**Kick-off memo: spring bow compass for the workshop**

Joiners, sheet-metal workers and school workshops ask us for a spring bow compass that draws with an ordinary pencil. Special leads get lost, and friction-joint compasses drift while the circle is being drawn. We plan to make 30,000 a year.

**What it has to do**
- Draw circles from 10 to 200 mm in diameter.
- Set finely: one turn of the adjuster changes the radius by 3.5 mm at most. The whole range takes no more than 50 turns, with no lost motion when the turning is reversed.
- Keep the lead true: free play at the lead, square to the plane of the legs, of 0.5 mm each way at most.
- Take a common hexagonal pencil, 7 mm across flats, cut to about 90 mm. It must not slip under 15 N along its axis.
- Stand a 15 N press from the top, along the pencil or along the needle, at any opening.
- Last 10,000 full strokes from shut to open and back.

**Limits**
- No longer than 180 mm when shut, with the pencil in, to fit the tool tray.
- No heavier than 60 g with the pencil, as it is rolled between finger and thumb.
- Used indoors, in dust and with sweaty hands.
- ISO metric threads throughout.
- Works cost of €2.50 or less without the pencil, tooling spread over three years.

**Shop and suppliers**
We have presses, bar lathes, milling, wire and strip forming, small hot-chamber die casting, injection moulding, tumbling and an assembly room. Regular suppliers do heat treatment, plating, blackening, painting, cold heading, sintering, forging and catalogue hardware.

## Design

## What the circle and the tray fix

The largest circle needs a 100 mm radius. Legs of 100 mm would have to open 60° for it. Legs of 122.5 mm from hinge to needle point do it at 48°, so the pencil stands steeper on the work. The bow and handle add about 36 mm above the hinge, which gives 160 mm shut. That fits the tray.

The worst load on the setting screw comes from the pencil. Its axis passes 36.4 mm from the hinge, so 15 N along it tries to open the leg with 15 × 36.4 = 546 N·mm. Wide open, the screw's lever is 18.7 mm, so it carries 29 N, or 32 N with the bow's share. The pieces are sized for 33 N.

## Choices at the brief's limits

| Choice | Option | Outcome |
|---|---|---|
| Adjuster | Centre wheel on right- and left-hand M3 threads | Closes 1 mm a turn. About 25 mm below the hinge that is about 5 mm of radius, over the limit. Lower down it would pass, but it still needs two threads and a tapped swivel in each leg |
| | **Side nut on one M3 screw** | Up to 2.9 mm a turn, one thread |
| Hinge | Riveted pin | One more piece, and a hole in each head |
| | **Disc in an open socket** | The bow already presses the heads together, so no pin is needed |
| Legs | Folded steel strip | Cheap blanks, but the pencil seat and screw bearings become added pieces |
| | **Zinc die castings** | Each leg is one piece with its seats cast in, which saves parts and assembly toward the €2.50 |
| Pencil grip | Split ring cast in the leg | The zinc must bend at every change of pencil |
| | **Eye bolt** | Steel takes the pull, and the setting nut serves here too |

## Where the screw sits

With a 0.5 mm pitch, 3.5 mm a turn allows a ratio of 7 between point and nut. Fifty turns, or 25 mm, must cover 95 mm of radius, so the ratio must be at least 3.8. For points 123 mm from the hinge, the screw belongs 18 to 32 mm down. It goes at about 25 mm.

The nut travels 21.2 mm. The screw is pinned in the pencil leg and swings as the legs move, through 33° as seen from the needle leg. A loose collar with a round nose therefore rocks in a round seat on that leg, and the screw's passage flares inward. The flattened end of the screw lies in a narrow pocket, so it cannot turn with the nut. A ball on the far end stops the nut at 59.5° between the legs.

The bow always pushes the needle leg against collar and nut, which takes up the thread's play. The lead angle is atan(0.5 / (π × 2.675)) = 3.4°, well below a friction angle of about 8°, so the nut stays where it is left.

## A hinge without a pin

The pencil leg has a 3.4 mm disc at the edge of its flat head. It bears on two lands in the needle leg's socket, as in a vee, so it has no radial play.

Side play is harder. The cheeks guide the head over about 7 mm, and the lead is 123 mm away. A slot cast with 0.12 mm of play would let the lead stray 0.12 × 123 / 7 = 2.1 mm, before draft is counted. So the cheeks are pressed shut on the head at assembly. With 0.02 mm of springback the lead strays 0.35 mm. The same stroke stakes a small peg into a recess in the disc, which keeps the legs together if the bow comes off.

## The bow works hard

The bow is 0.8 × 8 mm strip on a 9.8 mm mean radius. It is spread 4.9 mm from free with the legs shut and 2.1 mm wide open. At about 7.25 N/mm that is 35 N and 15 N. Its line of force passes 1.9 mm above the hinge when shut and 3.7 mm when open, so the nut load stays between about 2.8 and 3.5 N: 35 × 1.94 / 24.0 = 2.8 N shut.

The handle is riveted through the crown, where bending is greatest. A round 3.1 mm hole would leave 4.9 mm of strip and 1,320 MPa across the whole section. A slim ellipse, 3.1 × 1.2 mm along the strip, leaves 6.8 mm: 35 × 19.7 / (6.8 × 0.8² / 6) = 950 MPa, against a yield of about 1,500 MPa. The ellipse also stops the handle turning in the bow.

Each end of the bow rocks in a vee. A ledge takes the press on the handle, and a horn hooks over the end against a pull. The ends are slotted to straddle the pencil leg and a rib on the needle leg, so the bow cannot slide off sideways.

## Holding a plain pencil

The pencil lies in a vee groove on the outer side of its leg, leaning 20° so that its point comes in to the needle. The eye pulls it into the groove, which supports it above and below the eye. With friction of 0.2 on both sides, 15 N needs 15 / 0.4 = 38 N of pull. A finger-tight nut should give about 100 N, from 0.2 × 3 × 100 = 60 N·mm. The eye can be drawn in 0.7 mm further than this pencil needs, so the pull goes through the pencil and not into the leg.

## Weight only where it works

The shanks are 3.5 mm thick. The legs thicken to 7 mm at the screw and 9.4 mm at the pencil seat. The pencil leg is most stressed just below its boss: 344 N·mm on the 3.8 mm left beside the bevel gives 344 / (3.5 × 3.8² / 6) = 41 MPa. Die-cast zinc yields above 200 MPa.

## Materials and processes

| Piece | Material | Process, and what it asks |
|---|---|---|
| Needle leg, pencil leg | Zinc, brass plated | Die cast with slides: draft, and pockets that flare toward their slides. Small holes drilled |
| Bow spring | C75 spring steel, 50 HRC, blackened | Pierced and parted from strip, curled, then hardened: one thickness |
| Handle | C10C steel, blackened | Cold headed and knurled: a soft tail to rivet |
| Adjusting screw | C10C steel, blackened | Wire, end pressed flat and pierced, thread rolled: plain shank near pitch diameter |
| Eye bolt | S355 steel, blackened | Blanked from strip, stem turned and threaded, eye drilled |
| Cone collar | 11SMnPb30, zinc plated | Turned from bar |
| Thumb nut (2), ball stop | 11SMnPb30, blackened | Turned and tapped from bar |
| Needle, 1.6 × 18.5 | Hardened steel, plated | Bought, with a knurled butt |
| Anchor pin | Spring steel | Bought, ISO 8752, 1.5 × 5 |
| Pencil | Cedar and graphite | Bought |

## Order of assembly

1. Press the needle into its leg.
2. Put the screw's flat end in the pencil leg, and press in the anchor pin from behind.
3. Pass the screw through the needle leg, and slide the greased head into the fork. With the legs wide open, press the cheeks shut.
4. Rivet the handle to the bow, spread the bow and let it into both vees.
5. Add the collar and nut, then the ball with thread locker.
6. Fit the eye bolt, the pencil and the second nut.

## Check against the brief

| Target | Verdict |
|---|---|
| Circles 10 to 200 mm | Met: about 5 to 234 mm |
| 3.5 mm a turn, 50 turns | Met: 2.9 mm at most, 42.5 turns for the full travel |
| No lost motion | To be tested: the bow keeps about 3 N on the nut |
| Side play 0.5 mm | To be tested: 0.35 mm if the cheeks spring back 0.02 mm |
| Pencil 7 mm across flats | Met: 7 / cos 30° = 8.1 mm across sharp corners, and the eye's bore is 8.2 mm |
| Pencil holds 15 N | To be tested: needs 38 N of the nut's pull |
| 15 N presses | To be tested: legs at about 40 MPa, but a press on the handle adds about 8% to the bow's stress, which is too near yield at the rivet hole: the bow must change, as below |
| 10,000 strokes | To be tested: estimated life 80,000 |
| 180 mm shut | Met: 160 mm |
| 60 g | To be tested: estimated 49 g |
| Dust and sweat | To be tested: every metal piece is plated or blackened |
| ISO metric threads | Met: M3 |
| €2.50 | Not costed: cast legs, the pinless hinge and one nut for two places serve it. Piece costs, and tooling spread over 3 × 30,000 = 90,000, must be added up before release |

The first three points stay open; the last three are trade-offs I accept:
- Only the bow resists closing. Wide open, about 0.45 N inward at the lead moves it (15 × 3.7 / 123).
- The edge of the bow's rivet hole is estimated at 88% of yield with the legs shut, and a 15 N press on the handle makes that about 0.88 × 1.08 = 95%.
- Wide open, with the legs held, an estimated 2.7 N across the top of the handle starts to lift the bow in its vees. For these three the bow must change: a larger ring lowers its stress, and strip wide enough to press harder steadies legs and handle. That isn't in the model yet.
- Forcing the nut after the pencil has met the needle block can bend the legs.
- The anchor pin's hole is blind, so the screw cannot be replaced.
- Staking thins the web round the peg to about 0.55 mm, and the eye's recess runs out to thin edges at the seat's faces. Neither carries load while the bow is on.

design.py (build123d, millimetres) builds the pieces and their assembly, and ends with product, the parts list, where each made piece names the folder of its shop programs. Its other words: bodies: what moves as one, the first standing still; joins: how the copies of a body hold; joints: a tree, each at 0 in the pose drawn; after: joints that move first; holds_by: the pair that keeps a setting, or hand, or load; stops: copies that meet at the end of a range; loops: pins that close a linkage; springs: their two ends; order: each copy with the way it comes from, and how far; show: about six seconds of the product at work; stands: false if it is held, hung or bolted down; comes_out: pulls right out; flexes: a piece that bends as the hinge; yearly: how many are made in a year; spec: the ratings, loads, sizes and flows of such a product.

FILE: design.py
"""Each leg has the pivot at its origin and hangs along -y."""
from math import asin, atan2, cos, degrees, hypot, pi, radians, sqrt, tan

from build123d import *


# Both legs: zinc die castings, parted in their middle plane
NEEDLE_LEG_ANGLE, PENCIL_LEG_ANGLE = 6.5, -10
NARROWEST, WIDEST = 3.8, 59.5  # angle between the legs with the pencil at the heel, and with the nut at the ball
HORN_STOP = WIDEST + 2  # the horn meets the fork's floor only while the nut is off
DRAFT, EDGE_R, CORNER_R, BEVEL = 2, 0.4, 0.8, 1.3
SHOULDER_W, SHOULDER_TOP, SHOULDER_FOOT = 6.7, -0.6, -4.7
SHANK_W, BOSS_TOP, BOSS_FOOT, RAMP = 4.9, -18.5, -29.9, 2.5
SHANK_T, BOSS_T = 3.5, 7  # thicknesses
DISC_R, RECESS_D, RECESS_DEPTH = 1.7, 1.8, 0.7  # the pencil leg's hinge disc, and the recess in its back
LEDGE, VEE_ROOT, BOW_ROCK = 0.7, 0.35, (12, 29)  # the vee for each end of the bow: its ledge, the room at its root, its flanks' angles up and down

# Needle leg
CHEEK_R, NEEDLE_BOSS_W, FOOT_W, FOOT_BEVEL = 3.8, 6, 3.5, 0.9
NEEDLE_HORN = [(SHOULDER_W, 6.8), (4.4, 6.8), (1.8, 2.3)]
NEEDLE_NOTCH = (4.5, 1.2)
RIB, NOTCH_STEP = 0.65, 0.8  # a rib in the vee enters the bow's slot; the ledge ends short of each face
BLOCK_TOP, BLOCK_FOOT = -99.7, -110.7
BLOCK = [(0, BLOCK_TOP), (0, BLOCK_FOOT), (4.4, BLOCK_FOOT), (6.9, BLOCK_TOP - 1)]
HEEL = [(0.2, BLOCK_TOP - 0.5), (-2.2, BLOCK_FOOT + 0.5), (2, BLOCK_FOOT + 0.5), (2, BLOCK_TOP - 0.5)]
HEAD_T, BLOCK_T, HEEL_T = 8, 4.6, 2.6  # thicknesses
FORK_PLAY = 0.02  # the cheeks are pressed shut on the plated, greased pencil leg and spring back by this: 0.35 each way at the lead
FORK_OPEN, FORK_DRAFT = 0.1, 0.5  # as cast, the slot is so much wider at its narrowest
PEG_D, PEG_H, PIT_DEPTH = 1.6, 0.5, 1.2  # the same stroke pushes the floor of a cast pit in the rear cheek into the disc's recess, so the legs cannot part
SOCKET_R, SOCKET_LANDS = 2.1, (25, -60)  # two arcs: the bow seats the disc on both, as in a vee, whatever the castings' scatter
SEAM_W, SEAM_DEPTH = 0.7, 0.15  # a groove in the socket clears the disc's parting line
ROCK_AT = (7, -23.1)  # centre of the collar's nose
PASSAGE_W, THROAT_X, PASSAGE_SWING = 3.3, 5, (-14, 26)
NEEDLE_TIP, NEEDLE_LEAN = (0.4, -122.5), -10.5
NEEDLE_D, POINT_L = 1.6, 7.5
NEEDLE_L, NEEDLE_IN, NEEDLE_HOLE = 18.5, 6.5, 1.55  # its butt, knurled up to 1.7 but drawn plain, is pressed to the floor of the hole

# Pencil leg
HORN_LEAN, HORN_L = 14, 7.7
PENCIL_HORN = [(-3.7, 7.8), (-5.6, 3.6)]
PENCIL_EARS = (-3.2, 2.1)
PENCIL_BOSS_W, ARM_R, ARM_W = 6.8, 36, 5.1
SEAT_TOP, SEAT_FOOT, SEAT_ANGLE, SEAT_W, SEAT_BEVEL, TOE_R = -56.2, -73.7, 20, 6.9, 0.7, 4
EYE_AT = (-14.1, -67.6)  # the pencil's axis at the eye bolt
SEAT_T, VEE_R, TAKE_UP, BOLT_HOLE = 9.4, 1, 0.7, 3.2
ANCHOR_AT, POCKET_W, POCKET_DEPTH = (-2.8, -25.6), 1.4, 5.95
PIN_D, PIN_L, PIN_TOP, PIN_DEPTH = 1.5, 5, 2.1, 5.7  # spring pin ISO 8752, from behind

# Bow and handle
BOW_R, BOW_T, BOW_W, BOW_END = 9.8, 0.8, 8, 1  # each end runs out straight
TOP_ANGLE, BOW_FLAT = 20, 1.2  # a short flat each side of the top arc makes the ring wider than it is high
BOW_SPREAD = 4.4  # its gap is so much narrower off the legs
HANDLE_D, HANDLE_L, HANDLE_CHAMFER, NECK_D, NECK_L, NECK_CONE = 5.3, 11.4, 0.3, 3.3, 2.3, 0.9
EAR_L, SLOT_W = 0.9, SHANK_T + 0.1  # each end of the bow is slotted, and straddles the pencil leg or the rib
RIVET_L, RIVET_W, RIVET_PLAY = 3, 1.1, 0.1  # tail and hole are slim ellipses along the strip, a mild notch in the bow's crown
RIVET_HEAD_D, RIVET_HEAD_H, RIVET_TAIL = 3.5, 0.5, 1.7
KNURL_PITCH, KNURL_LONG, KNURL_H, KNURL_ROOT = 0.9, 1.2, 0.25, 0.08

# Screw, collar, nuts and ball: ISO metric thread M3
THREAD_D, PITCH, WIRE_D, END_CHAMFER = 3, 0.5, 2.7, 0.3
SCREW_PLAIN = 13  # from the anchor pin
TAB_L, TAB_END, TAB_HOLE = 2.5, 1.9, 1.8  # the wire's end, pressed flat and pierced
TAB_T, TAB_W, TAB_BLEND = 0.4 * WIRE_D, 1.96 * WIRE_D, 1.2 * WIRE_D  # the blend ends just outside the leg
COLLAR_D, COLLAR_L, COLLAR_CHAMFER = 6.4, 3.8, 0.2
NOSE_R, NOSE_L, COLLAR_BORE = 2.5, 1.75, 3.1
NUT_D, NUT_T, NUT_CONE, NUT_FACE_D = 9.4, 4.2, 0.55, 5.5
BALL_D, BALL_FACE = 5.4, 2.1
BALL_IN, TAP_LEAD = 2.35, 1.5 * PITCH  # tapped blind, and screwed on until the screw jams in the tap's lead
BALL_THREAD, BALL_HOLE = BALL_IN + TAP_LEAD, BALL_IN + 2 * TAP_LEAD

# Clamp: eye and vee take a standard hexagonal pencil, 7 across flats
EYE_D, EYE_W, EYE_EDGE_R, STEM_L = 10.8, 3.5, 0.2, 16.2
EYE_BORE, STEM_PLAIN, STEM_BLANK, STEM_FILLET = 8.2, 7.3, 3.6, 1.8
PENCIL_AF, PENCIL_EDGE_R, PENCIL_L, PENCIL_OUT = 7, 1.5, 89, 59.4
LEAD_D, LEAD_TIP_D, CONE_ANGLE = 2.2, 1.2, 11


def polar(length, angle):
    return Vector(length, 0).rotate(Axis.Z, angle)


def heading(a, b):
    return degrees(atan2((b - a).Y, (b - a).X))


def slope(length, angle=DRAFT):
    return length * tan(radians(angle))


def arm_x(y):
    """The inner edge of the pencil leg's curved arm."""
    return sqrt(ARM_R**2 - (y - ARM_TOP) ** 2) - ARM_R


def span(angle):
    """From the anchor pin to the collar's nose, as the needle leg sees it with this angle between the legs."""
    return Vector(ROCK_AT) - Vector(ANCHOR_AT).rotate(Axis.Z, -angle)


# Places
MID, SHANK_FOOT, ARM_TOP = EYE_D / 2, BOSS_TOP + RAMP, BOSS_FOOT - RAMP
HEX_R = PENCIL_AF / 2 / cos(radians(30))
EYE_OFF = EYE_BORE / 2 - HEX_R + PENCIL_EDGE_R * (1 / cos(radians(30)) - 1)  # the eye is drawn in until it bears on the pencil
NEEDLE_LEG = Pos(0, 0, MID) * Rot(0, 0, NEEDLE_LEG_ANGLE)
PENCIL_LEG = Pos(0, 0, MID) * Rot(0, 0, PENCIL_LEG_ANGLE)
NEEDLE = Pos(NEEDLE_TIP) * Rot(0, 0, NEEDLE_LEAN) * Rot(-90, 0, 0)
SEAT = Pos(EYE_AT) * Rot(0, 0, SEAT_ANGLE)
SEAT_BACK = (Vector(arm_x(SEAT_TOP), SEAT_TOP) - Vector(EYE_AT)).dot(polar(1, SEAT_ANGLE))
CLAMP = PENCIL_LEG * SEAT * Rot(0, 90, 0)
PENCIL = PENCIL_LEG * SEAT * Pos(0, -PENCIL_OUT) * Rot(-90, 0, 0)
ANCHOR, ROCK = (PENCIL_LEG * Pos(ANCHOR_AT)).position, (NEEDLE_LEG * Pos(ROCK_AT)).position
SCREW, SPAN = Pos(ANCHOR) * Rot(0, 0, heading(ANCHOR, ROCK)) * Rot(0, 90, 0), (ROCK - ANCHOR).length
BALL_AT = round(span(WIDEST).length + COLLAR_L + NUT_T, 2)
SCREW_L = BALL_AT + BALL_IN
LEFT_TIP, RIGHT_TIP = (PENCIL_LEG * Pos(PENCIL_EARS)).position, (NEEDLE_LEG * Pos(NEEDLE_NOTCH)).position
BOW_LEAN = heading(LEFT_TIP, RIGHT_TIP)
SIDE_CENTRE = polar(BOW_FLAT, -TOP_ANGLE)
END_ANGLE = degrees(atan2(BOW_END, BOW_R) + asin(((RIGHT_TIP - LEFT_TIP).length / 2 - SIDE_CENTRE.X) / hypot(BOW_R, BOW_END)))
BOW_TIP = SIDE_CENTRE + polar(BOW_R, END_ANGLE - 90) - polar(BOW_END, END_ANGLE)
BOW = Pos((LEFT_TIP + RIGHT_TIP) / 2) * Rot(0, 0, BOW_LEAN) * Pos(0, -BOW_TIP.Y)
NEEDLE_TILT, PENCIL_TILT = END_ANGLE + BOW_LEAN - NEEDLE_LEG_ANGLE, END_ANGLE - BOW_LEAN + PENCIL_LEG_ANGLE
PENCIL_NOTCH = Vector(PENCIL_EARS) + polar(EAR_L, 180 - PENCIL_TILT)  # here the floor of the bow's slot bears; on the needle leg, its ears
HANDLE = BOW * Pos(0, BOW_R + BOW_T / 2) * Rot(-90, 0, 0)


def turned(*profile):
    with BuildPart() as part:
        with BuildSketch(Plane.XZ):
            Polygon(*profile, align=None)
        revolve(axis=Axis.Z)
    return part.part


def drilled(d, depth):
    """A hole from z = 0 up to depth, with the drill's point."""
    return turned((0, 0), (d / 2, 0), (d / 2, depth), (0, depth + slope(d / 2, 31)))


def knurl(d, start, end):
    """Diamond teeth raised on a grip of diameter d. They stand on its root diameter."""
    count, rows = round(pi * d / KNURL_PITCH), round(2 * (end - start) / KNURL_LONG)
    root, step = d / 2 - KNURL_ROOT, (end - start) / rows
    with BuildPart() as tooth:
        for x, size in ((root - 0.06, 0.97), (root + KNURL_H, 0.2)):
            with BuildSketch(Plane.YZ.offset(x)):
                Polygon(*[(size * u * pi * root / count, size * v * step) for u, v in ((1, 0), (0, 1), (-1, 0), (0, -1))], align=None)
        loft(ruled=True)
    return [Pos(0, 0, start + row * step) * Rot(0, 0, (k + row / 2) * 360 / count) * tooth.part for row in range(1, rows) for k in range(count)]


def section(y, x, width, thick, bevel=0):
    """A leg's section at y, from its inner edge at x to its outer edge at x + width, drafted both ways."""
    side, h = width / abs(width), thick / 2
    half = [(x + side * slope(h), h), (x + width - side * max(bevel, slope(h)), h)]
    with BuildSketch(Plane.XZ.offset(-y)) as sketch:
        Polygon((x, 0), *half, (x + width, 0), *[(u, -v) for u, v in half[::-1]], align=None)
        fillet([v for v in sketch.vertices() if abs(v.Y) > h / 2], EDGE_R)
    return sketch.sketch.face()


def ramp(a, b):
    """Sections that blend from row a into row b."""
    steps = [(t, t * t * (3 - 2 * t)) for t in (0, 0.2, 0.4, 0.6, 0.8, 1)]
    return [section(a[0] + (b[0] - a[0]) * t, *(p + (q - p) * s for p, q in zip(a[1:], b[1:]))) for t, s in steps]


def screw_boss(side, boss_w, foot_w):
    boss = (0, side * boss_w, BOSS_T, 0)
    with BuildPart() as part:
        loft(ramp((SHANK_FOOT, 0, side * SHANK_W, SHANK_T, 0), (BOSS_TOP, *boss)))
        extrude(section(BOSS_TOP, *boss), BOSS_TOP - BOSS_FOOT, dir=(0, -1, 0))
        loft(ramp((BOSS_FOOT, *boss), (ARM_TOP, 0, side * foot_w, SHANK_T, BEVEL)))
    return part.part


def slab(outline, thick):
    """An outline drafted both ways from the middle plane, with round edges."""
    with BuildPart() as part:
        extrude(outline, thick / 2, dir=(0, 0, 1))
        draft(part.faces().sort_by(Axis.Z)[1:-1], Plane.XY, DRAFT)
        fillet(part.edges().group_by(Axis.Z)[-1], EDGE_R)
        mirror(about=Plane.XY)
    return part.part


def rounded(points):
    with BuildSketch() as sketch:
        Polygon(*points, align=None)
        fillet(sketch.vertices(), CORNER_R)
    return sketch.face()


def notch(at, tilt, step=0):
    """The room for the bow's right end, which rocks in a vee with a corner on each flank: the horn's hook above, a ledge below."""
    (up, down), reach = BOW_ROCK, 4
    upper, lower = (Vector(at) + polar(BOW_T / 2 + 0.005, tilt + turn) for turn in (90, -90))
    hook, floor, ledge = upper - polar(VEE_ROOT, tilt + up), lower - polar(VEE_ROOT, tilt - down), lower + polar(LEDGE, tilt - down)
    mouth = [(upper.X + reach, SHOULDER_TOP), upper + polar(reach, tilt + up)]
    with BuildPart() as part:
        with BuildSketch():
            Polygon(hook, floor, ledge, (ledge.X, SHOULDER_TOP), *mouth, align=None)
        extrude(amount=HEAD_T, both=True)
        if step:
            with BuildSketch(Plane.XY.offset(HEAD_T / 2 - step)):
                Polygon(hook, floor, (floor.X, SHOULDER_TOP), *mouth, align=None)
            mirror(extrude(amount=HEAD_T, dir=(0, 0, 1)), about=Plane.XY)
    return part.part


def ribbed_notch():
    """The needle leg's vee carries both ears of the bow, and has a rib between them."""
    with BuildPart() as part:
        add(notch(NEEDLE_NOTCH, NEEDLE_TILT, NOTCH_STEP))
        with Locations(Pos(NEEDLE_NOTCH) * Rot(0, 0, NEEDLE_TILT + (BOW_ROCK[0] - BOW_ROCK[1]) / 2)):
            Box(2 * RIB, 2 * BOW_T, SHANK_T, mode=Mode.SUBTRACT)
    return part.part


def fork(pressed=True):
    """The slot between the cheeks. Its floor is the hinge socket and, above that, the stop for the other leg's horn."""
    stop, rim = polar(2 * HORN_L, 90 - HORN_STOP + HORN_LEAN), SHOULDER_FOOT - 1
    extra, taper = (0, 0) if pressed else (FORK_OPEN, FORK_DRAFT)
    with BuildPart() as part:
        with BuildSketch():
            for land, mode in zip(SOCKET_LANDS, (Mode.ADD, Mode.INTERSECT)):
                with Locations(polar(DISC_R + 0.01 - SOCKET_R, land)):
                    Circle(SOCKET_R, mode=mode)
            Polygon((0, 0), stop, (rim, stop.Y), (rim, rim), (0, rim), align=None)
        extrude(amount=HEAD_T, both=True)
        Cylinder(DISC_R + SEAM_DEPTH, SEAM_W)
        with BuildSketch(Plane.XZ):
            half = [(x, (SHANK_T + FORK_PLAY + extra) / 2 + slope(SHOULDER_W - x, taper)) for x in (-stop.length, stop.length)]
            Polygon(*half, *[(x, -z) for x, z in half[::-1]], align=None)
        extrude(amount=stop.length, both=True, mode=Mode.INTERSECT)
    return part.part


def passage():
    """The screw's way through the needle leg: a slot that flares inward from a throat, and the collar's round seat."""
    with BuildPart() as part:
        for x in (-0.5, THROAT_X, NEEDLE_BOSS_W + 0.5):
            low, high = (slope(ROCK_AT[0] - min(x, THROAT_X), angle) for angle in PASSAGE_SWING)
            with BuildSketch(Plane.YZ.offset(x)), Locations((ROCK_AT[1] + (low + high) / 2, 0)):
                SlotCenterToCenter(high - low, PASSAGE_W + 2 * slope(abs(x - THROAT_X)))
        loft(ruled=True)
        with Locations(ROCK_AT):
            Sphere(NOSE_R + 0.01, rotation=(0, 90, 0))
    return part.part


def pocket():
    """The room for the screw's flat end, with a flared mouth in which its shank swings."""
    x, y = ANCHOR_AT
    with BuildPart() as part:
        for at, rise, long, wide in ((-POCKET_DEPTH, -0.1, TAB_W + 1.4, POCKET_W), (x - 0.6, 0, TAB_W + 1.8, POCKET_W + 0.1), (0.5, 0.5, TAB_W + 3, WIRE_D + 0.7)):
            with BuildSketch(Plane.YZ.offset(at)), Locations((y + rise, 0)):
                RectangleRounded(long, wide, EDGE_R)
        loft(ruled=True)
    return part.part


def eye_outline():
    """The eye and the root of its stem, which points along y."""
    with BuildSketch() as eye:
        Circle(EYE_D / 2)
        Rectangle(STEM_BLANK, STEM_L, align=(Align.CENTER, Align.MIN))
        fillet([v for v in eye.vertices() if EYE_D / 4 < v.Y < EYE_D], STEM_FILLET)
        split(bisect_by=Plane.XZ.offset(-EYE_D / 2), keep=Keep.TOP)
    return eye.sketch


def groove():
    """The vee that carries two flats of the pencil, and the recess that the eye is drawn into."""
    floor, half, flare = EYE_OFF + TAKE_UP + EYE_D / 2, EYE_W / 2 + 0.25, SEAT_ANGLE + DRAFT
    with BuildPart() as part:
        with BuildSketch(Plane.XZ), Locations((EYE_OFF + TAKE_UP, 0)):
            add(eye_outline(), rotation=-90)
        extrude(amount=2 * EYE_W, both=True)
        with BuildSketch():  # the upper wall flares to free the die's slide
            Polygon((0, -half), (floor + 1, -half), (floor + 1, half - slope(1, flare)), (0, half + slope(floor, flare)), align=None)
        extrude(amount=EYE_D, both=True, mode=Mode.INTERSECT)
        with BuildSketch(Plane.XZ) as vee:
            RegularPolygon(HEX_R, 6)
            fillet(vee.vertices(), VEE_R)
        extrude(amount=SEAT_TOP - SEAT_FOOT, both=True)
    return SEAT * part.part


def make_needle_leg(holes=True, pressed=True):
    with BuildSketch() as head:
        Polygon((0, 0), (0, SHOULDER_FOOT), (SHOULDER_W, SHOULDER_FOOT), *NEEDLE_HORN, align=None)
        with Locations((0, SHOULDER_FOOT + CHEEK_R)):
            Circle(CHEEK_R)
        fillet([head.vertices().sort_by_distance(p)[0] for p in (*NEEDLE_HORN, (SHOULDER_W, SHOULDER_FOOT))], CORNER_R)
    with BuildPart() as leg:
        extrude(section(SHANK_FOOT, 0, SHANK_W, SHANK_T), SHOULDER_FOOT + 1 - SHANK_FOOT, dir=(0, 1, 0))
        add(screw_boss(1, NEEDLE_BOSS_W, SHANK_W))
        loft([section(ARM_TOP, 0, SHANK_W, SHANK_T, BEVEL), section(BLOCK_TOP - 1.5, 0, FOOT_W, SHANK_T, FOOT_BEVEL)])
        add(slab(head.face(), HEAD_T if pressed else HEAD_T + FORK_OPEN))
        add(slab(rounded(BLOCK), BLOCK_T))
        add(slab(rounded(HEEL), HEEL_T))
        add([ribbed_notch(), fork(pressed), passage()], mode=Mode.SUBTRACT)
        with BuildSketch(Plane.XY.offset(-HEAD_T / 2 + PIT_DEPTH + (PEG_H if pressed else 0))):
            Circle(PEG_D / 2)
        extrude(amount=-HEAD_T, taper=-DRAFT, mode=Mode.SUBTRACT)
        if pressed:
            with Locations((0, 0, -(SHANK_T + FORK_PLAY) / 2)):
                Cylinder(PEG_D / 2, PEG_H, align=(Align.CENTER, Align.CENTER, Align.MIN))
        if holes:
            add(NEEDLE * drilled(NEEDLE_HOLE, NEEDLE_L), mode=Mode.SUBTRACT)
    return leg.part


def make_pencil_leg(holes=True):
    with BuildSketch() as head:
        Polygon((0, 0), polar(HORN_L, 90 + HORN_LEAN), *PENCIL_HORN, (-SHOULDER_W, SHOULDER_TOP + 0.5), (-SHOULDER_W, SHOULDER_FOOT),
                (-SHANK_W, SHOULDER_FOOT - 0.7), (-SHANK_W, BOSS_TOP), (0, BOSS_TOP), align=None)
        fillet([v for v in head.vertices() if v.Y > HORN_L - 1 or SHANK_FOOT < v.Y < SHOULDER_TOP], CORNER_R)
    arm = []
    for t in (0, 0.2, 0.4, 0.6, 0.8, 1):  # the arm widens and thickens toward the seat
        y, width, thick, bevel = (a + (b - a) * t for a, b in ((ARM_TOP, SEAT_TOP), (ARM_W, SEAT_W), (SHANK_T, SEAT_T), (BEVEL, SEAT_BEVEL)))
        arm.append(section(y, arm_x(y), -width, thick, bevel))
    seat_l, bow_room = SEAT_TOP - SEAT_FOOT, mirror(notch((-PENCIL_NOTCH.X, PENCIL_NOTCH.Y), PENCIL_TILT), about=Plane.YZ)
    with BuildPart() as leg:
        add(slab(head.face(), SHANK_T))
        split(bisect_by=Plane.XZ.offset(-SHANK_FOOT), keep=Keep.BOTTOM)
        Cylinder(DISC_R, SHANK_T)
        with Locations((0, 0, -SHANK_T / 2)):
            Cylinder(RECESS_D / 2, 2 * RECESS_DEPTH, mode=Mode.SUBTRACT)
        add(screw_boss(-1, PENCIL_BOSS_W, ARM_W))
        loft(arm)
        extrude(arm[-1], (seat_l + 1) / cos(radians(SEAT_ANGLE)), dir=polar(1, SEAT_ANGLE - 90))
        with BuildSketch(Plane.YZ), Locations((SEAT_FOOT, 0)):  # the seat's foot, with its draft
            Polygon((0, 0), (slope(SEAT_T), SEAT_T), (-2, SEAT_T), (-2, -SEAT_T), (slope(SEAT_T), -SEAT_T), align=None)
        extrude(amount=2 * SEAT_W, both=True, mode=Mode.SUBTRACT)
        add([bow_room, pocket(), groove()], mode=Mode.SUBTRACT)
        with BuildSketch(Pos(arm_x(SEAT_TOP) - SEAT_W + slope(seat_l, SEAT_ANGLE), SEAT_FOOT - 0.05)) as toe:  # its round corner at the pencil
            Polygon((0, 0), polar(TOE_R, 90 + SEAT_ANGLE), (-TOE_R, -TOE_R), (TOE_R, 0), align=None)
            fillet(toe.vertices().sort_by_distance((0, 0))[0], TOE_R)
        extrude(amount=SEAT_T, both=True, mode=Mode.SUBTRACT)
        if holes:
            add(SEAT * Rot(0, 90, 0) * drilled(BOLT_HOLE, SEAT_BACK + 1), mode=Mode.SUBTRACT)
            add(Pos(*ANCHOR_AT, -BOSS_T / 2) * drilled(PIN_D, PIN_DEPTH), mode=Mode.SUBTRACT)
    return leg.part

def make_bow_spring():
    """As it sits, spread, with its gap toward -y."""
    with BuildPart() as bow:
        with BuildSketch():
            with BuildLine():
                top = CenterArc((0, 0), BOW_R, 90, -TOP_ANGLE)
                side = CenterArc(SIDE_CENTRE, BOW_R, 90 - TOP_ANGLE, END_ANGLE + TOP_ANGLE - 180)
                Line(top @ 1, side @ 0)
                Line(side @ 1, BOW_TIP)
            trace(line_width=BOW_T)
        extrude(amount=BOW_W / 2, both=True)
        with Locations(Pos(BOW_TIP) * Rot(0, 0, END_ANGLE)):
            Box(2 * EAR_L, 2 * BOW_T, SLOT_W, mode=Mode.SUBTRACT)
        mirror(about=Plane.YZ)
        with BuildSketch(Plane.XZ):
            Ellipse((RIVET_L + RIVET_PLAY) / 2, (RIVET_W + RIVET_PLAY) / 2)
        extrude(amount=-2 * BOW_R, mode=Mode.SUBTRACT)
    return bow.part


def make_handle(riveted=True):
    """Along z from its shoulder on the bow. Its flat tail turns the bow; riveting spreads the tail and beds the shoulder on the crown."""
    r, c, top = HANDLE_D / 2 - KNURL_ROOT, HANDLE_CHAMFER - KNURL_ROOT, NECK_L + HANDLE_L
    tail = -BOW_T - (RIVET_HEAD_H if riveted else RIVET_TAIL)
    with BuildPart() as handle:
        if riveted:
            head = [(0, tail), (RIVET_L / 2, tail), (RIVET_HEAD_D / 2, tail + RIVET_HEAD_H / 2), (RIVET_HEAD_D / 2, -BOW_T / 2)]
            add(turned(*head, (NECK_D / 2, -BOW_T / 2), (NECK_D / 2, NECK_L), (0, NECK_L)))
            with BuildSketch(Plane.XZ), Locations((0, -BOW_R - BOW_T / 2)):
                Circle(BOW_R + BOW_T / 2)
                Circle(BOW_R - BOW_T / 2, mode=Mode.SUBTRACT)
            extrude(amount=BOW_W, both=True, mode=Mode.SUBTRACT)
        with BuildSketch(Plane.XY.offset(tail)):
            Ellipse(RIVET_L / 2, RIVET_W / 2)
        extrude(amount=NECK_L - tail)
        add(turned((0, 0), (NECK_D / 2, 0), (NECK_D / 2, NECK_L), (r, NECK_L + NECK_CONE), (r, top - c), (r - c, top), (0, top)))
        add(knurl(HANDLE_D, NECK_L + NECK_CONE, top - HANDLE_CHAMFER))
    return handle.part


def stem(start, length):
    """At the thread's outside diameter, along z, with a chamfered tip."""
    r = THREAD_D / 2
    return turned((0, start), (r, start), (r, length - END_CHAMFER), (r - END_CHAMFER, length), (0, length))


def make_adjusting_screw():
    """Along z from the hole in its flat end."""
    flat = TAB_L - TAB_END
    with BuildPart() as screw:
        with BuildSketch(Plane.XY.offset(flat)) as tab:
            Rectangle(TAB_T, TAB_W)
        with BuildSketch(Plane.XY.offset(flat + TAB_BLEND)) as wire:
            Circle(WIRE_D / 2)
        loft()
        extrude(tab.sketch, -TAB_L)
        extrude(wire.sketch, SCREW_PLAIN - flat - TAB_BLEND)
        add(stem(SCREW_PLAIN, SCREW_L))
        Cylinder(TAB_HOLE / 2, WIRE_D, rotation=(0, 90, 0), mode=Mode.SUBTRACT)
    return screw.part


def make_eye_bolt():
    """Along z from the centre of its eye, whose bore lies along x."""
    with BuildPart() as bolt:
        with BuildSketch(Plane.YZ):
            add(eye_outline())
        extrude(amount=EYE_W / 2, both=True)
        fillet(bolt.edges().filter_by(GeomType.CIRCLE), EYE_EDGE_R)
        Cylinder(EYE_BORE / 2, EYE_W, rotation=(0, 90, 0), mode=Mode.SUBTRACT)
        add(stem(EYE_D / 2, STEM_L))
    return bolt.part


def make_cone_collar():
    """Along z from the centre of its round nose."""
    r, c, bore = COLLAR_D / 2, COLLAR_CHAMFER, COLLAR_BORE / 2
    with BuildPart() as collar:
        with BuildSketch(Plane.XZ):
            with BuildLine():
                nose = RadiusArc((sqrt(NOSE_R**2 - NOSE_L**2), -NOSE_L), (NOSE_R, 0), -NOSE_R)
                Polyline(nose @ 1, (r, COLLAR_L - c), (r - c, COLLAR_L), (bore, COLLAR_L), (bore, -NOSE_L), nose @ 0)
            make_face()
        revolve(axis=Axis.Z)
    return collar.part


def make_thumb_nut():
    """A knurled rim between two shallow cones."""
    r, face, bore = NUT_D / 2 - KNURL_ROOT, NUT_FACE_D / 2, THREAD_D / 2
    with BuildPart() as nut:
        add(turned((bore, 0), (face, 0), (r, NUT_CONE), (r, NUT_T - NUT_CONE), (face, NUT_T), (bore, NUT_T)))
        add(knurl(NUT_D, NUT_CONE, NUT_T - NUT_CONE))
    return nut.part


def make_ball_stop():
    """Along z from the face that the nut meets."""
    with BuildPart() as ball:
        with Locations((0, 0, BALL_FACE)):
            Sphere(BALL_D / 2)
        split(bisect_by=Plane.XY)
        Cylinder(THREAD_D / 2, 2 * BALL_THREAD, mode=Mode.SUBTRACT)
        Cylinder((THREAD_D - PITCH) / 2, 2 * BALL_HOLE, mode=Mode.SUBTRACT)
    return ball.part


def make_needle():
    """Along z from its point."""
    r = NEEDLE_D / 2
    return turned((0, 0), (r, POINT_L), (r, NEEDLE_L - END_CHAMFER), (r - END_CHAMFER / 2, NEEDLE_L), (0, NEEDLE_L))


def make_anchor_pin():
    # a slotted tube, drawn solid at its fitted size
    r = PIN_D / 2
    return turned((0, -PIN_L), (r, -PIN_L), (r, -END_CHAMFER), (r - END_CHAMFER / 2, 0), (0, 0))


def sharpened():
    """What the sharpener leaves of a pencil, along z from its point."""
    r = LEAD_TIP_D / 2
    return turned((0, 0), (r / 2, 0), (r + slope(r, CONE_ANGLE), r), (r + slope(PENCIL_L, CONE_ANGLE), PENCIL_L), (0, PENCIL_L))


def make_pencil():
    with BuildPart() as pencil:
        with BuildSketch() as hexagon:
            RegularPolygon(HEX_R, 6)
            fillet(hexagon.vertices(), PENCIL_EDGE_R)
            Circle(LEAD_D / 2, mode=Mode.SUBTRACT)
        extrude(amount=PENCIL_L)
        add(sharpened(), mode=Mode.INTERSECT)
    return pencil.part


def make_pencil_lead():
    with BuildPart() as lead:
        Cylinder(LEAD_D / 2, 2 * PENCIL_L)
        add(sharpened(), mode=Mode.INTERSECT)
    return lead.part


if __name__ == "__main__":
    thumb_nut = make_thumb_nut()
    assembly = Compound(children=[
        NEEDLE_LEG * make_needle_leg(),  # Needle leg-1
        NEEDLE_LEG * NEEDLE * make_needle(),  # Needle-1
        PENCIL_LEG * make_pencil_leg(),  # Pencil leg-1
        Pos(ANCHOR) * Pos(0, 0, PIN_TOP) * make_anchor_pin(),  # Anchor pin-1
        BOW * make_bow_spring(),  # Bow spring-1
        HANDLE * make_handle(),  # Handle-1
        SCREW * make_adjusting_screw(),  # Adjusting screw-1
        SCREW * Pos(0, 0, SPAN) * make_cone_collar(),  # Cone collar-1
        SCREW * Pos(0, 0, SPAN + COLLAR_L) * thumb_nut,  # Thumb nut-1
        SCREW * Pos(0, 0, BALL_AT) * make_ball_stop(),  # Ball stop-1
        CLAMP * Pos(0, 0, EYE_OFF) * Rot(0, 0, 90) * make_eye_bolt(),  # Eye bolt-1
        CLAMP * Pos(0, 0, SEAT_BACK) * thumb_nut,  # Thumb nut-2
        PENCIL * make_pencil(),  # Pencil-1
        PENCIL * make_pencil_lead(),  # Pencil lead-1
    ])


def along(place, way=1):
    return tuple(Plane(place).z_dir * way)


def thread(male, start, end):
    return [{"male": male, "d": THREAD_D, "pitch": PITCH, "from": [0, 0, start], "to": [0, 0, end]}]


def made(folder, material, finish, **more):
    return {"folder": folder, "material": material, "finish": finish, **more}


def nut_turn(angle):
    """Degrees that the adjusting nut is turned out for this angle between the legs."""
    return round((span(angle).length - SPAN) * 360 / PITCH)


def rock_turn(angle):
    return -span(OPEN).get_signed_angle(span(angle))


def bow_turn(angle):
    """Degrees that the bow turns with the line through its two seats."""
    lines = [Vector(NEEDLE_NOTCH) - PENCIL_NOTCH.rotate(Axis.Z, -a) for a in (OPEN, angle)]
    return lines[0].get_signed_angle(lines[1])


OPEN, UP, DOWN = NEEDLE_LEG_ANGLE - PENCIL_LEG_ANGLE, (0, 0, 1), (0, 0, -1)
HEADING, TURNING, BLACK = "cold-heading steel C10C", "free-cutting steel 11SMnPb30", "blackened steel"
HB_PENCIL = "hexagonal pencil HB, 7 across flats"
product = {
    "name": "Spring bow pencil compass",
    "yearly": 30000,
    "pieces": {
        "Needle leg": made("needle_leg", "zinc", "brass", set=True),
        "Pencil leg": made("pencil_leg", "zinc", "brass"),
        "Needle": {"bought": "compass point 1.6 x 18.5, hardened, ground and plated, with knurled butt", "material": "hardened steel", "finish": "steel"},
        "Bow spring": made("bow_spring", "spring steel", BLACK, flexible=True),  # C75 strip, formed soft and hardened after to 50 HRC (yield 1500 MPa)
        "Handle": made("handle", HEADING, BLACK, set=True),
        "Adjusting screw": made("adjusting_screw", HEADING, BLACK, threads=thread(True, SCREW_PLAIN, SCREW_L)),
        "Eye bolt": made("eye_bolt", "structural steel S355", BLACK, threads=thread(True, STEM_PLAIN, STEM_L)),
        "Cone collar": made("cone_collar", TURNING, "zinc steel"),
        "Thumb nut": made("thumb_nut", TURNING, BLACK, threads=thread(False, 0, NUT_T)),
        "Ball stop": made("ball_stop", TURNING, BLACK, threads=thread(False, 0, BALL_THREAD)),
        "Anchor pin": {"bought": "spring pin ISO 8752 1.5 x 5", "material": "spring steel", "finish": BLACK},
        "Pencil": {"bought": HB_PENCIL, "material": "cedar", "finish": "#b3201a paint", "grams": 1.5},
        "Pencil lead": {"bought": HB_PENCIL, "material": "graphite", "finish": "#222226 paint", "grams": 0.6},
    },
    "bodies": {
        "needle leg": ["Needle leg-1", "Needle-1"],
        "pencil leg": ["Pencil leg-1", "Anchor pin-1", "Eye bolt-1"],  # the eye bolt slides in its hole while its nut is slack
        "bow": ["Bow spring-1", "Handle-1"],
        "collar": ["Cone collar-1"],
        "nut": ["Thumb nut-1"],
        "screw": ["Adjusting screw-1", "Ball stop-1"],
        "clamp nut": ["Thumb nut-2"],
        "pencil": ["Pencil-1", "Pencil lead-1"],
    },
    "joins": [["Needle-1", "Needle leg-1", "press"], ["Anchor pin-1", "Pencil leg-1", "press"], ["Handle-1", "Bow spring-1", "stake"],
              ["Ball stop-1", "Adjusting screw-1", "glue"]],  # thread locker
    "joints": [
        {"name": "legs", "type": "hinge", "on": "needle leg", "moves": "pencil leg", "at": (0, 0, MID), "axis": DOWN,
         "range": [NARROWEST - OPEN, WIDEST - OPEN], "holds_by": ["Thumb nut-1", "Cone collar-1"]},
        {"name": "bow", "type": "hinge", "on": "needle leg", "moves": "bow", "at": tuple(RIGHT_TIP), "axis": DOWN,
         "range": [bow_turn(NARROWEST), bow_turn(WIDEST)], "flexes": "Bow spring-1"},
        {"name": "rock", "type": "hinge", "on": "needle leg", "moves": "collar", "at": tuple(ROCK), "axis": UP, "range": [rock_turn(WIDEST), rock_turn(NARROWEST)]},
        {"name": "nut", "type": "hinge", "on": "collar", "moves": "nut", "at": tuple(ROCK), "axis": along(SCREW)},
        {"name": "adjust", "type": "screw", "on": "nut", "moves": "screw", "at": tuple(ROCK), "axis": along(SCREW, -1), "pitch": PITCH,
         "range": [nut_turn(NARROWEST), nut_turn(WIDEST)]},
        {"name": "clamp", "type": "screw", "on": "pencil leg", "moves": "clamp nut", "at": tuple(CLAMP.position), "axis": along(CLAMP), "pitch": PITCH,
         "range": [0, 15 * 360], "comes_out": True},
        {"name": "pencil", "type": "slide", "on": "pencil leg", "moves": "pencil", "at": tuple(CLAMP.position), "axis": along(PENCIL),
         "range": [-35, 60], "after": {"clamp": 360}, "comes_out": True, "holds_by": ["Eye bolt-1", "Pencil-1"]},
    ],
    # The pin holds the screw's eye at both its faces, so the screw swings but cannot turn with the nut.
    "loops": [{"between": ["screw", "pencil leg"], "at": tuple(ANCHOR + Vector(0, 0, side * TAB_T / 2)), "axis": UP} for side in (-1, 1)],
    "stops": [{"joint": "adjust", "at": nut_turn(WIDEST), "between": ["Thumb nut-1", "Ball stop-1"]},
              {"joint": "legs", "at": NARROWEST - OPEN, "between": ["Pencil-1", "Needle leg-1"]}],
    # Opening the legs relaxes the bow: it is spread 4.9 from free with them shut,
    # and 2.1 with them wide open. Its lever grows as it relaxes, so it loads the nut evenly throughout.
    "springs": [{"copy": "Bow spring-1", "from": ["needle leg", tuple(RIGHT_TIP)], "to": ["pencil leg", tuple((PENCIL_LEG * Pos(PENCIL_NOTCH)).position)]}],
    "order": [
        {"put": ["Needle leg-1"]},
        {"put": ["Needle-1"], "from": along(NEEDLE_LEG * NEEDLE, -1), "travel": 10},
        {"group": "pencil side", "steps": [
            {"put": ["Pencil leg-1"]},
            {"put": ["Adjusting screw-1"], "from": along(SCREW), "travel": 10},
            {"put": ["Anchor pin-1"], "from": DOWN, "travel": 8}]},
        {"put": ["@pencil side"], "from": along(SCREW, -1), "travel": 45},  # then the cheeks are pressed shut, with the legs wide open
        {"group": "bow", "steps": [{"put": ["Bow spring-1"]}, {"put": ["Handle-1"], "from": along(HANDLE), "travel": 5}]},
        {"put": ["@bow"], "from": UP, "travel": 10},  # spread with pliers while the legs stand wide open, so that its ears pass
        {"put": ["Cone collar-1"], "from": along(SCREW), "travel": 35},
        {"put": ["Thumb nut-1"], "from": along(SCREW), "travel": 30},
        {"put": ["Ball stop-1"], "from": along(SCREW), "travel": 5},
        {"put": ["Eye bolt-1"], "from": along(CLAMP, -1), "travel": 20},
        {"put": ["Pencil-1", "Pencil lead-1"], "from": along(PENCIL, -1), "travel": 40},
        {"put": ["Thumb nut-2"], "from": along(CLAMP), "travel": 8},
    ],
    "show": [
        {"move": {"clamp": 360}, "seconds": 0.4},
        {"move": {"pencil": 8}, "seconds": 0.4},
        {"move": {"pencil": 0}, "seconds": 0.4},
        {"move": {"clamp": 0}, "seconds": 0.4},
        {"move": {"adjust": nut_turn(WIDEST - 3), "bow": bow_turn(WIDEST - 3)}, "seconds": 2.2},
        {"move": {"adjust": nut_turn(NARROWEST + 3), "bow": bow_turn(NARROWEST + 3)}, "seconds": 2},
        {"move": {"adjust": 0, "bow": 0}, "seconds": 0.6},
    ],
    "stands": False,
    "spec": {
        "size": [None, 159, None],
        "work": [{"drive": "adjust", "by": "finger", "out": "legs", "travel": WIDEST - NARROWEST}],
        "loads": [{"on": "Handle-1", "newtons": 15, "way": along(HANDLE, -1), "at": tuple((HANDLE * Pos(0, 0, NECK_L + HANDLE_L)).position)},
                  {"on": "Pencil-1", "newtons": 15, "way": along(PENCIL), "at": tuple(PENCIL.position)},
                  {"on": "Needle-1", "newtons": 15, "way": along(NEEDLE_LEG * NEEDLE), "at": tuple((NEEDLE_LEG * NEEDLE).position)}],
    },
}
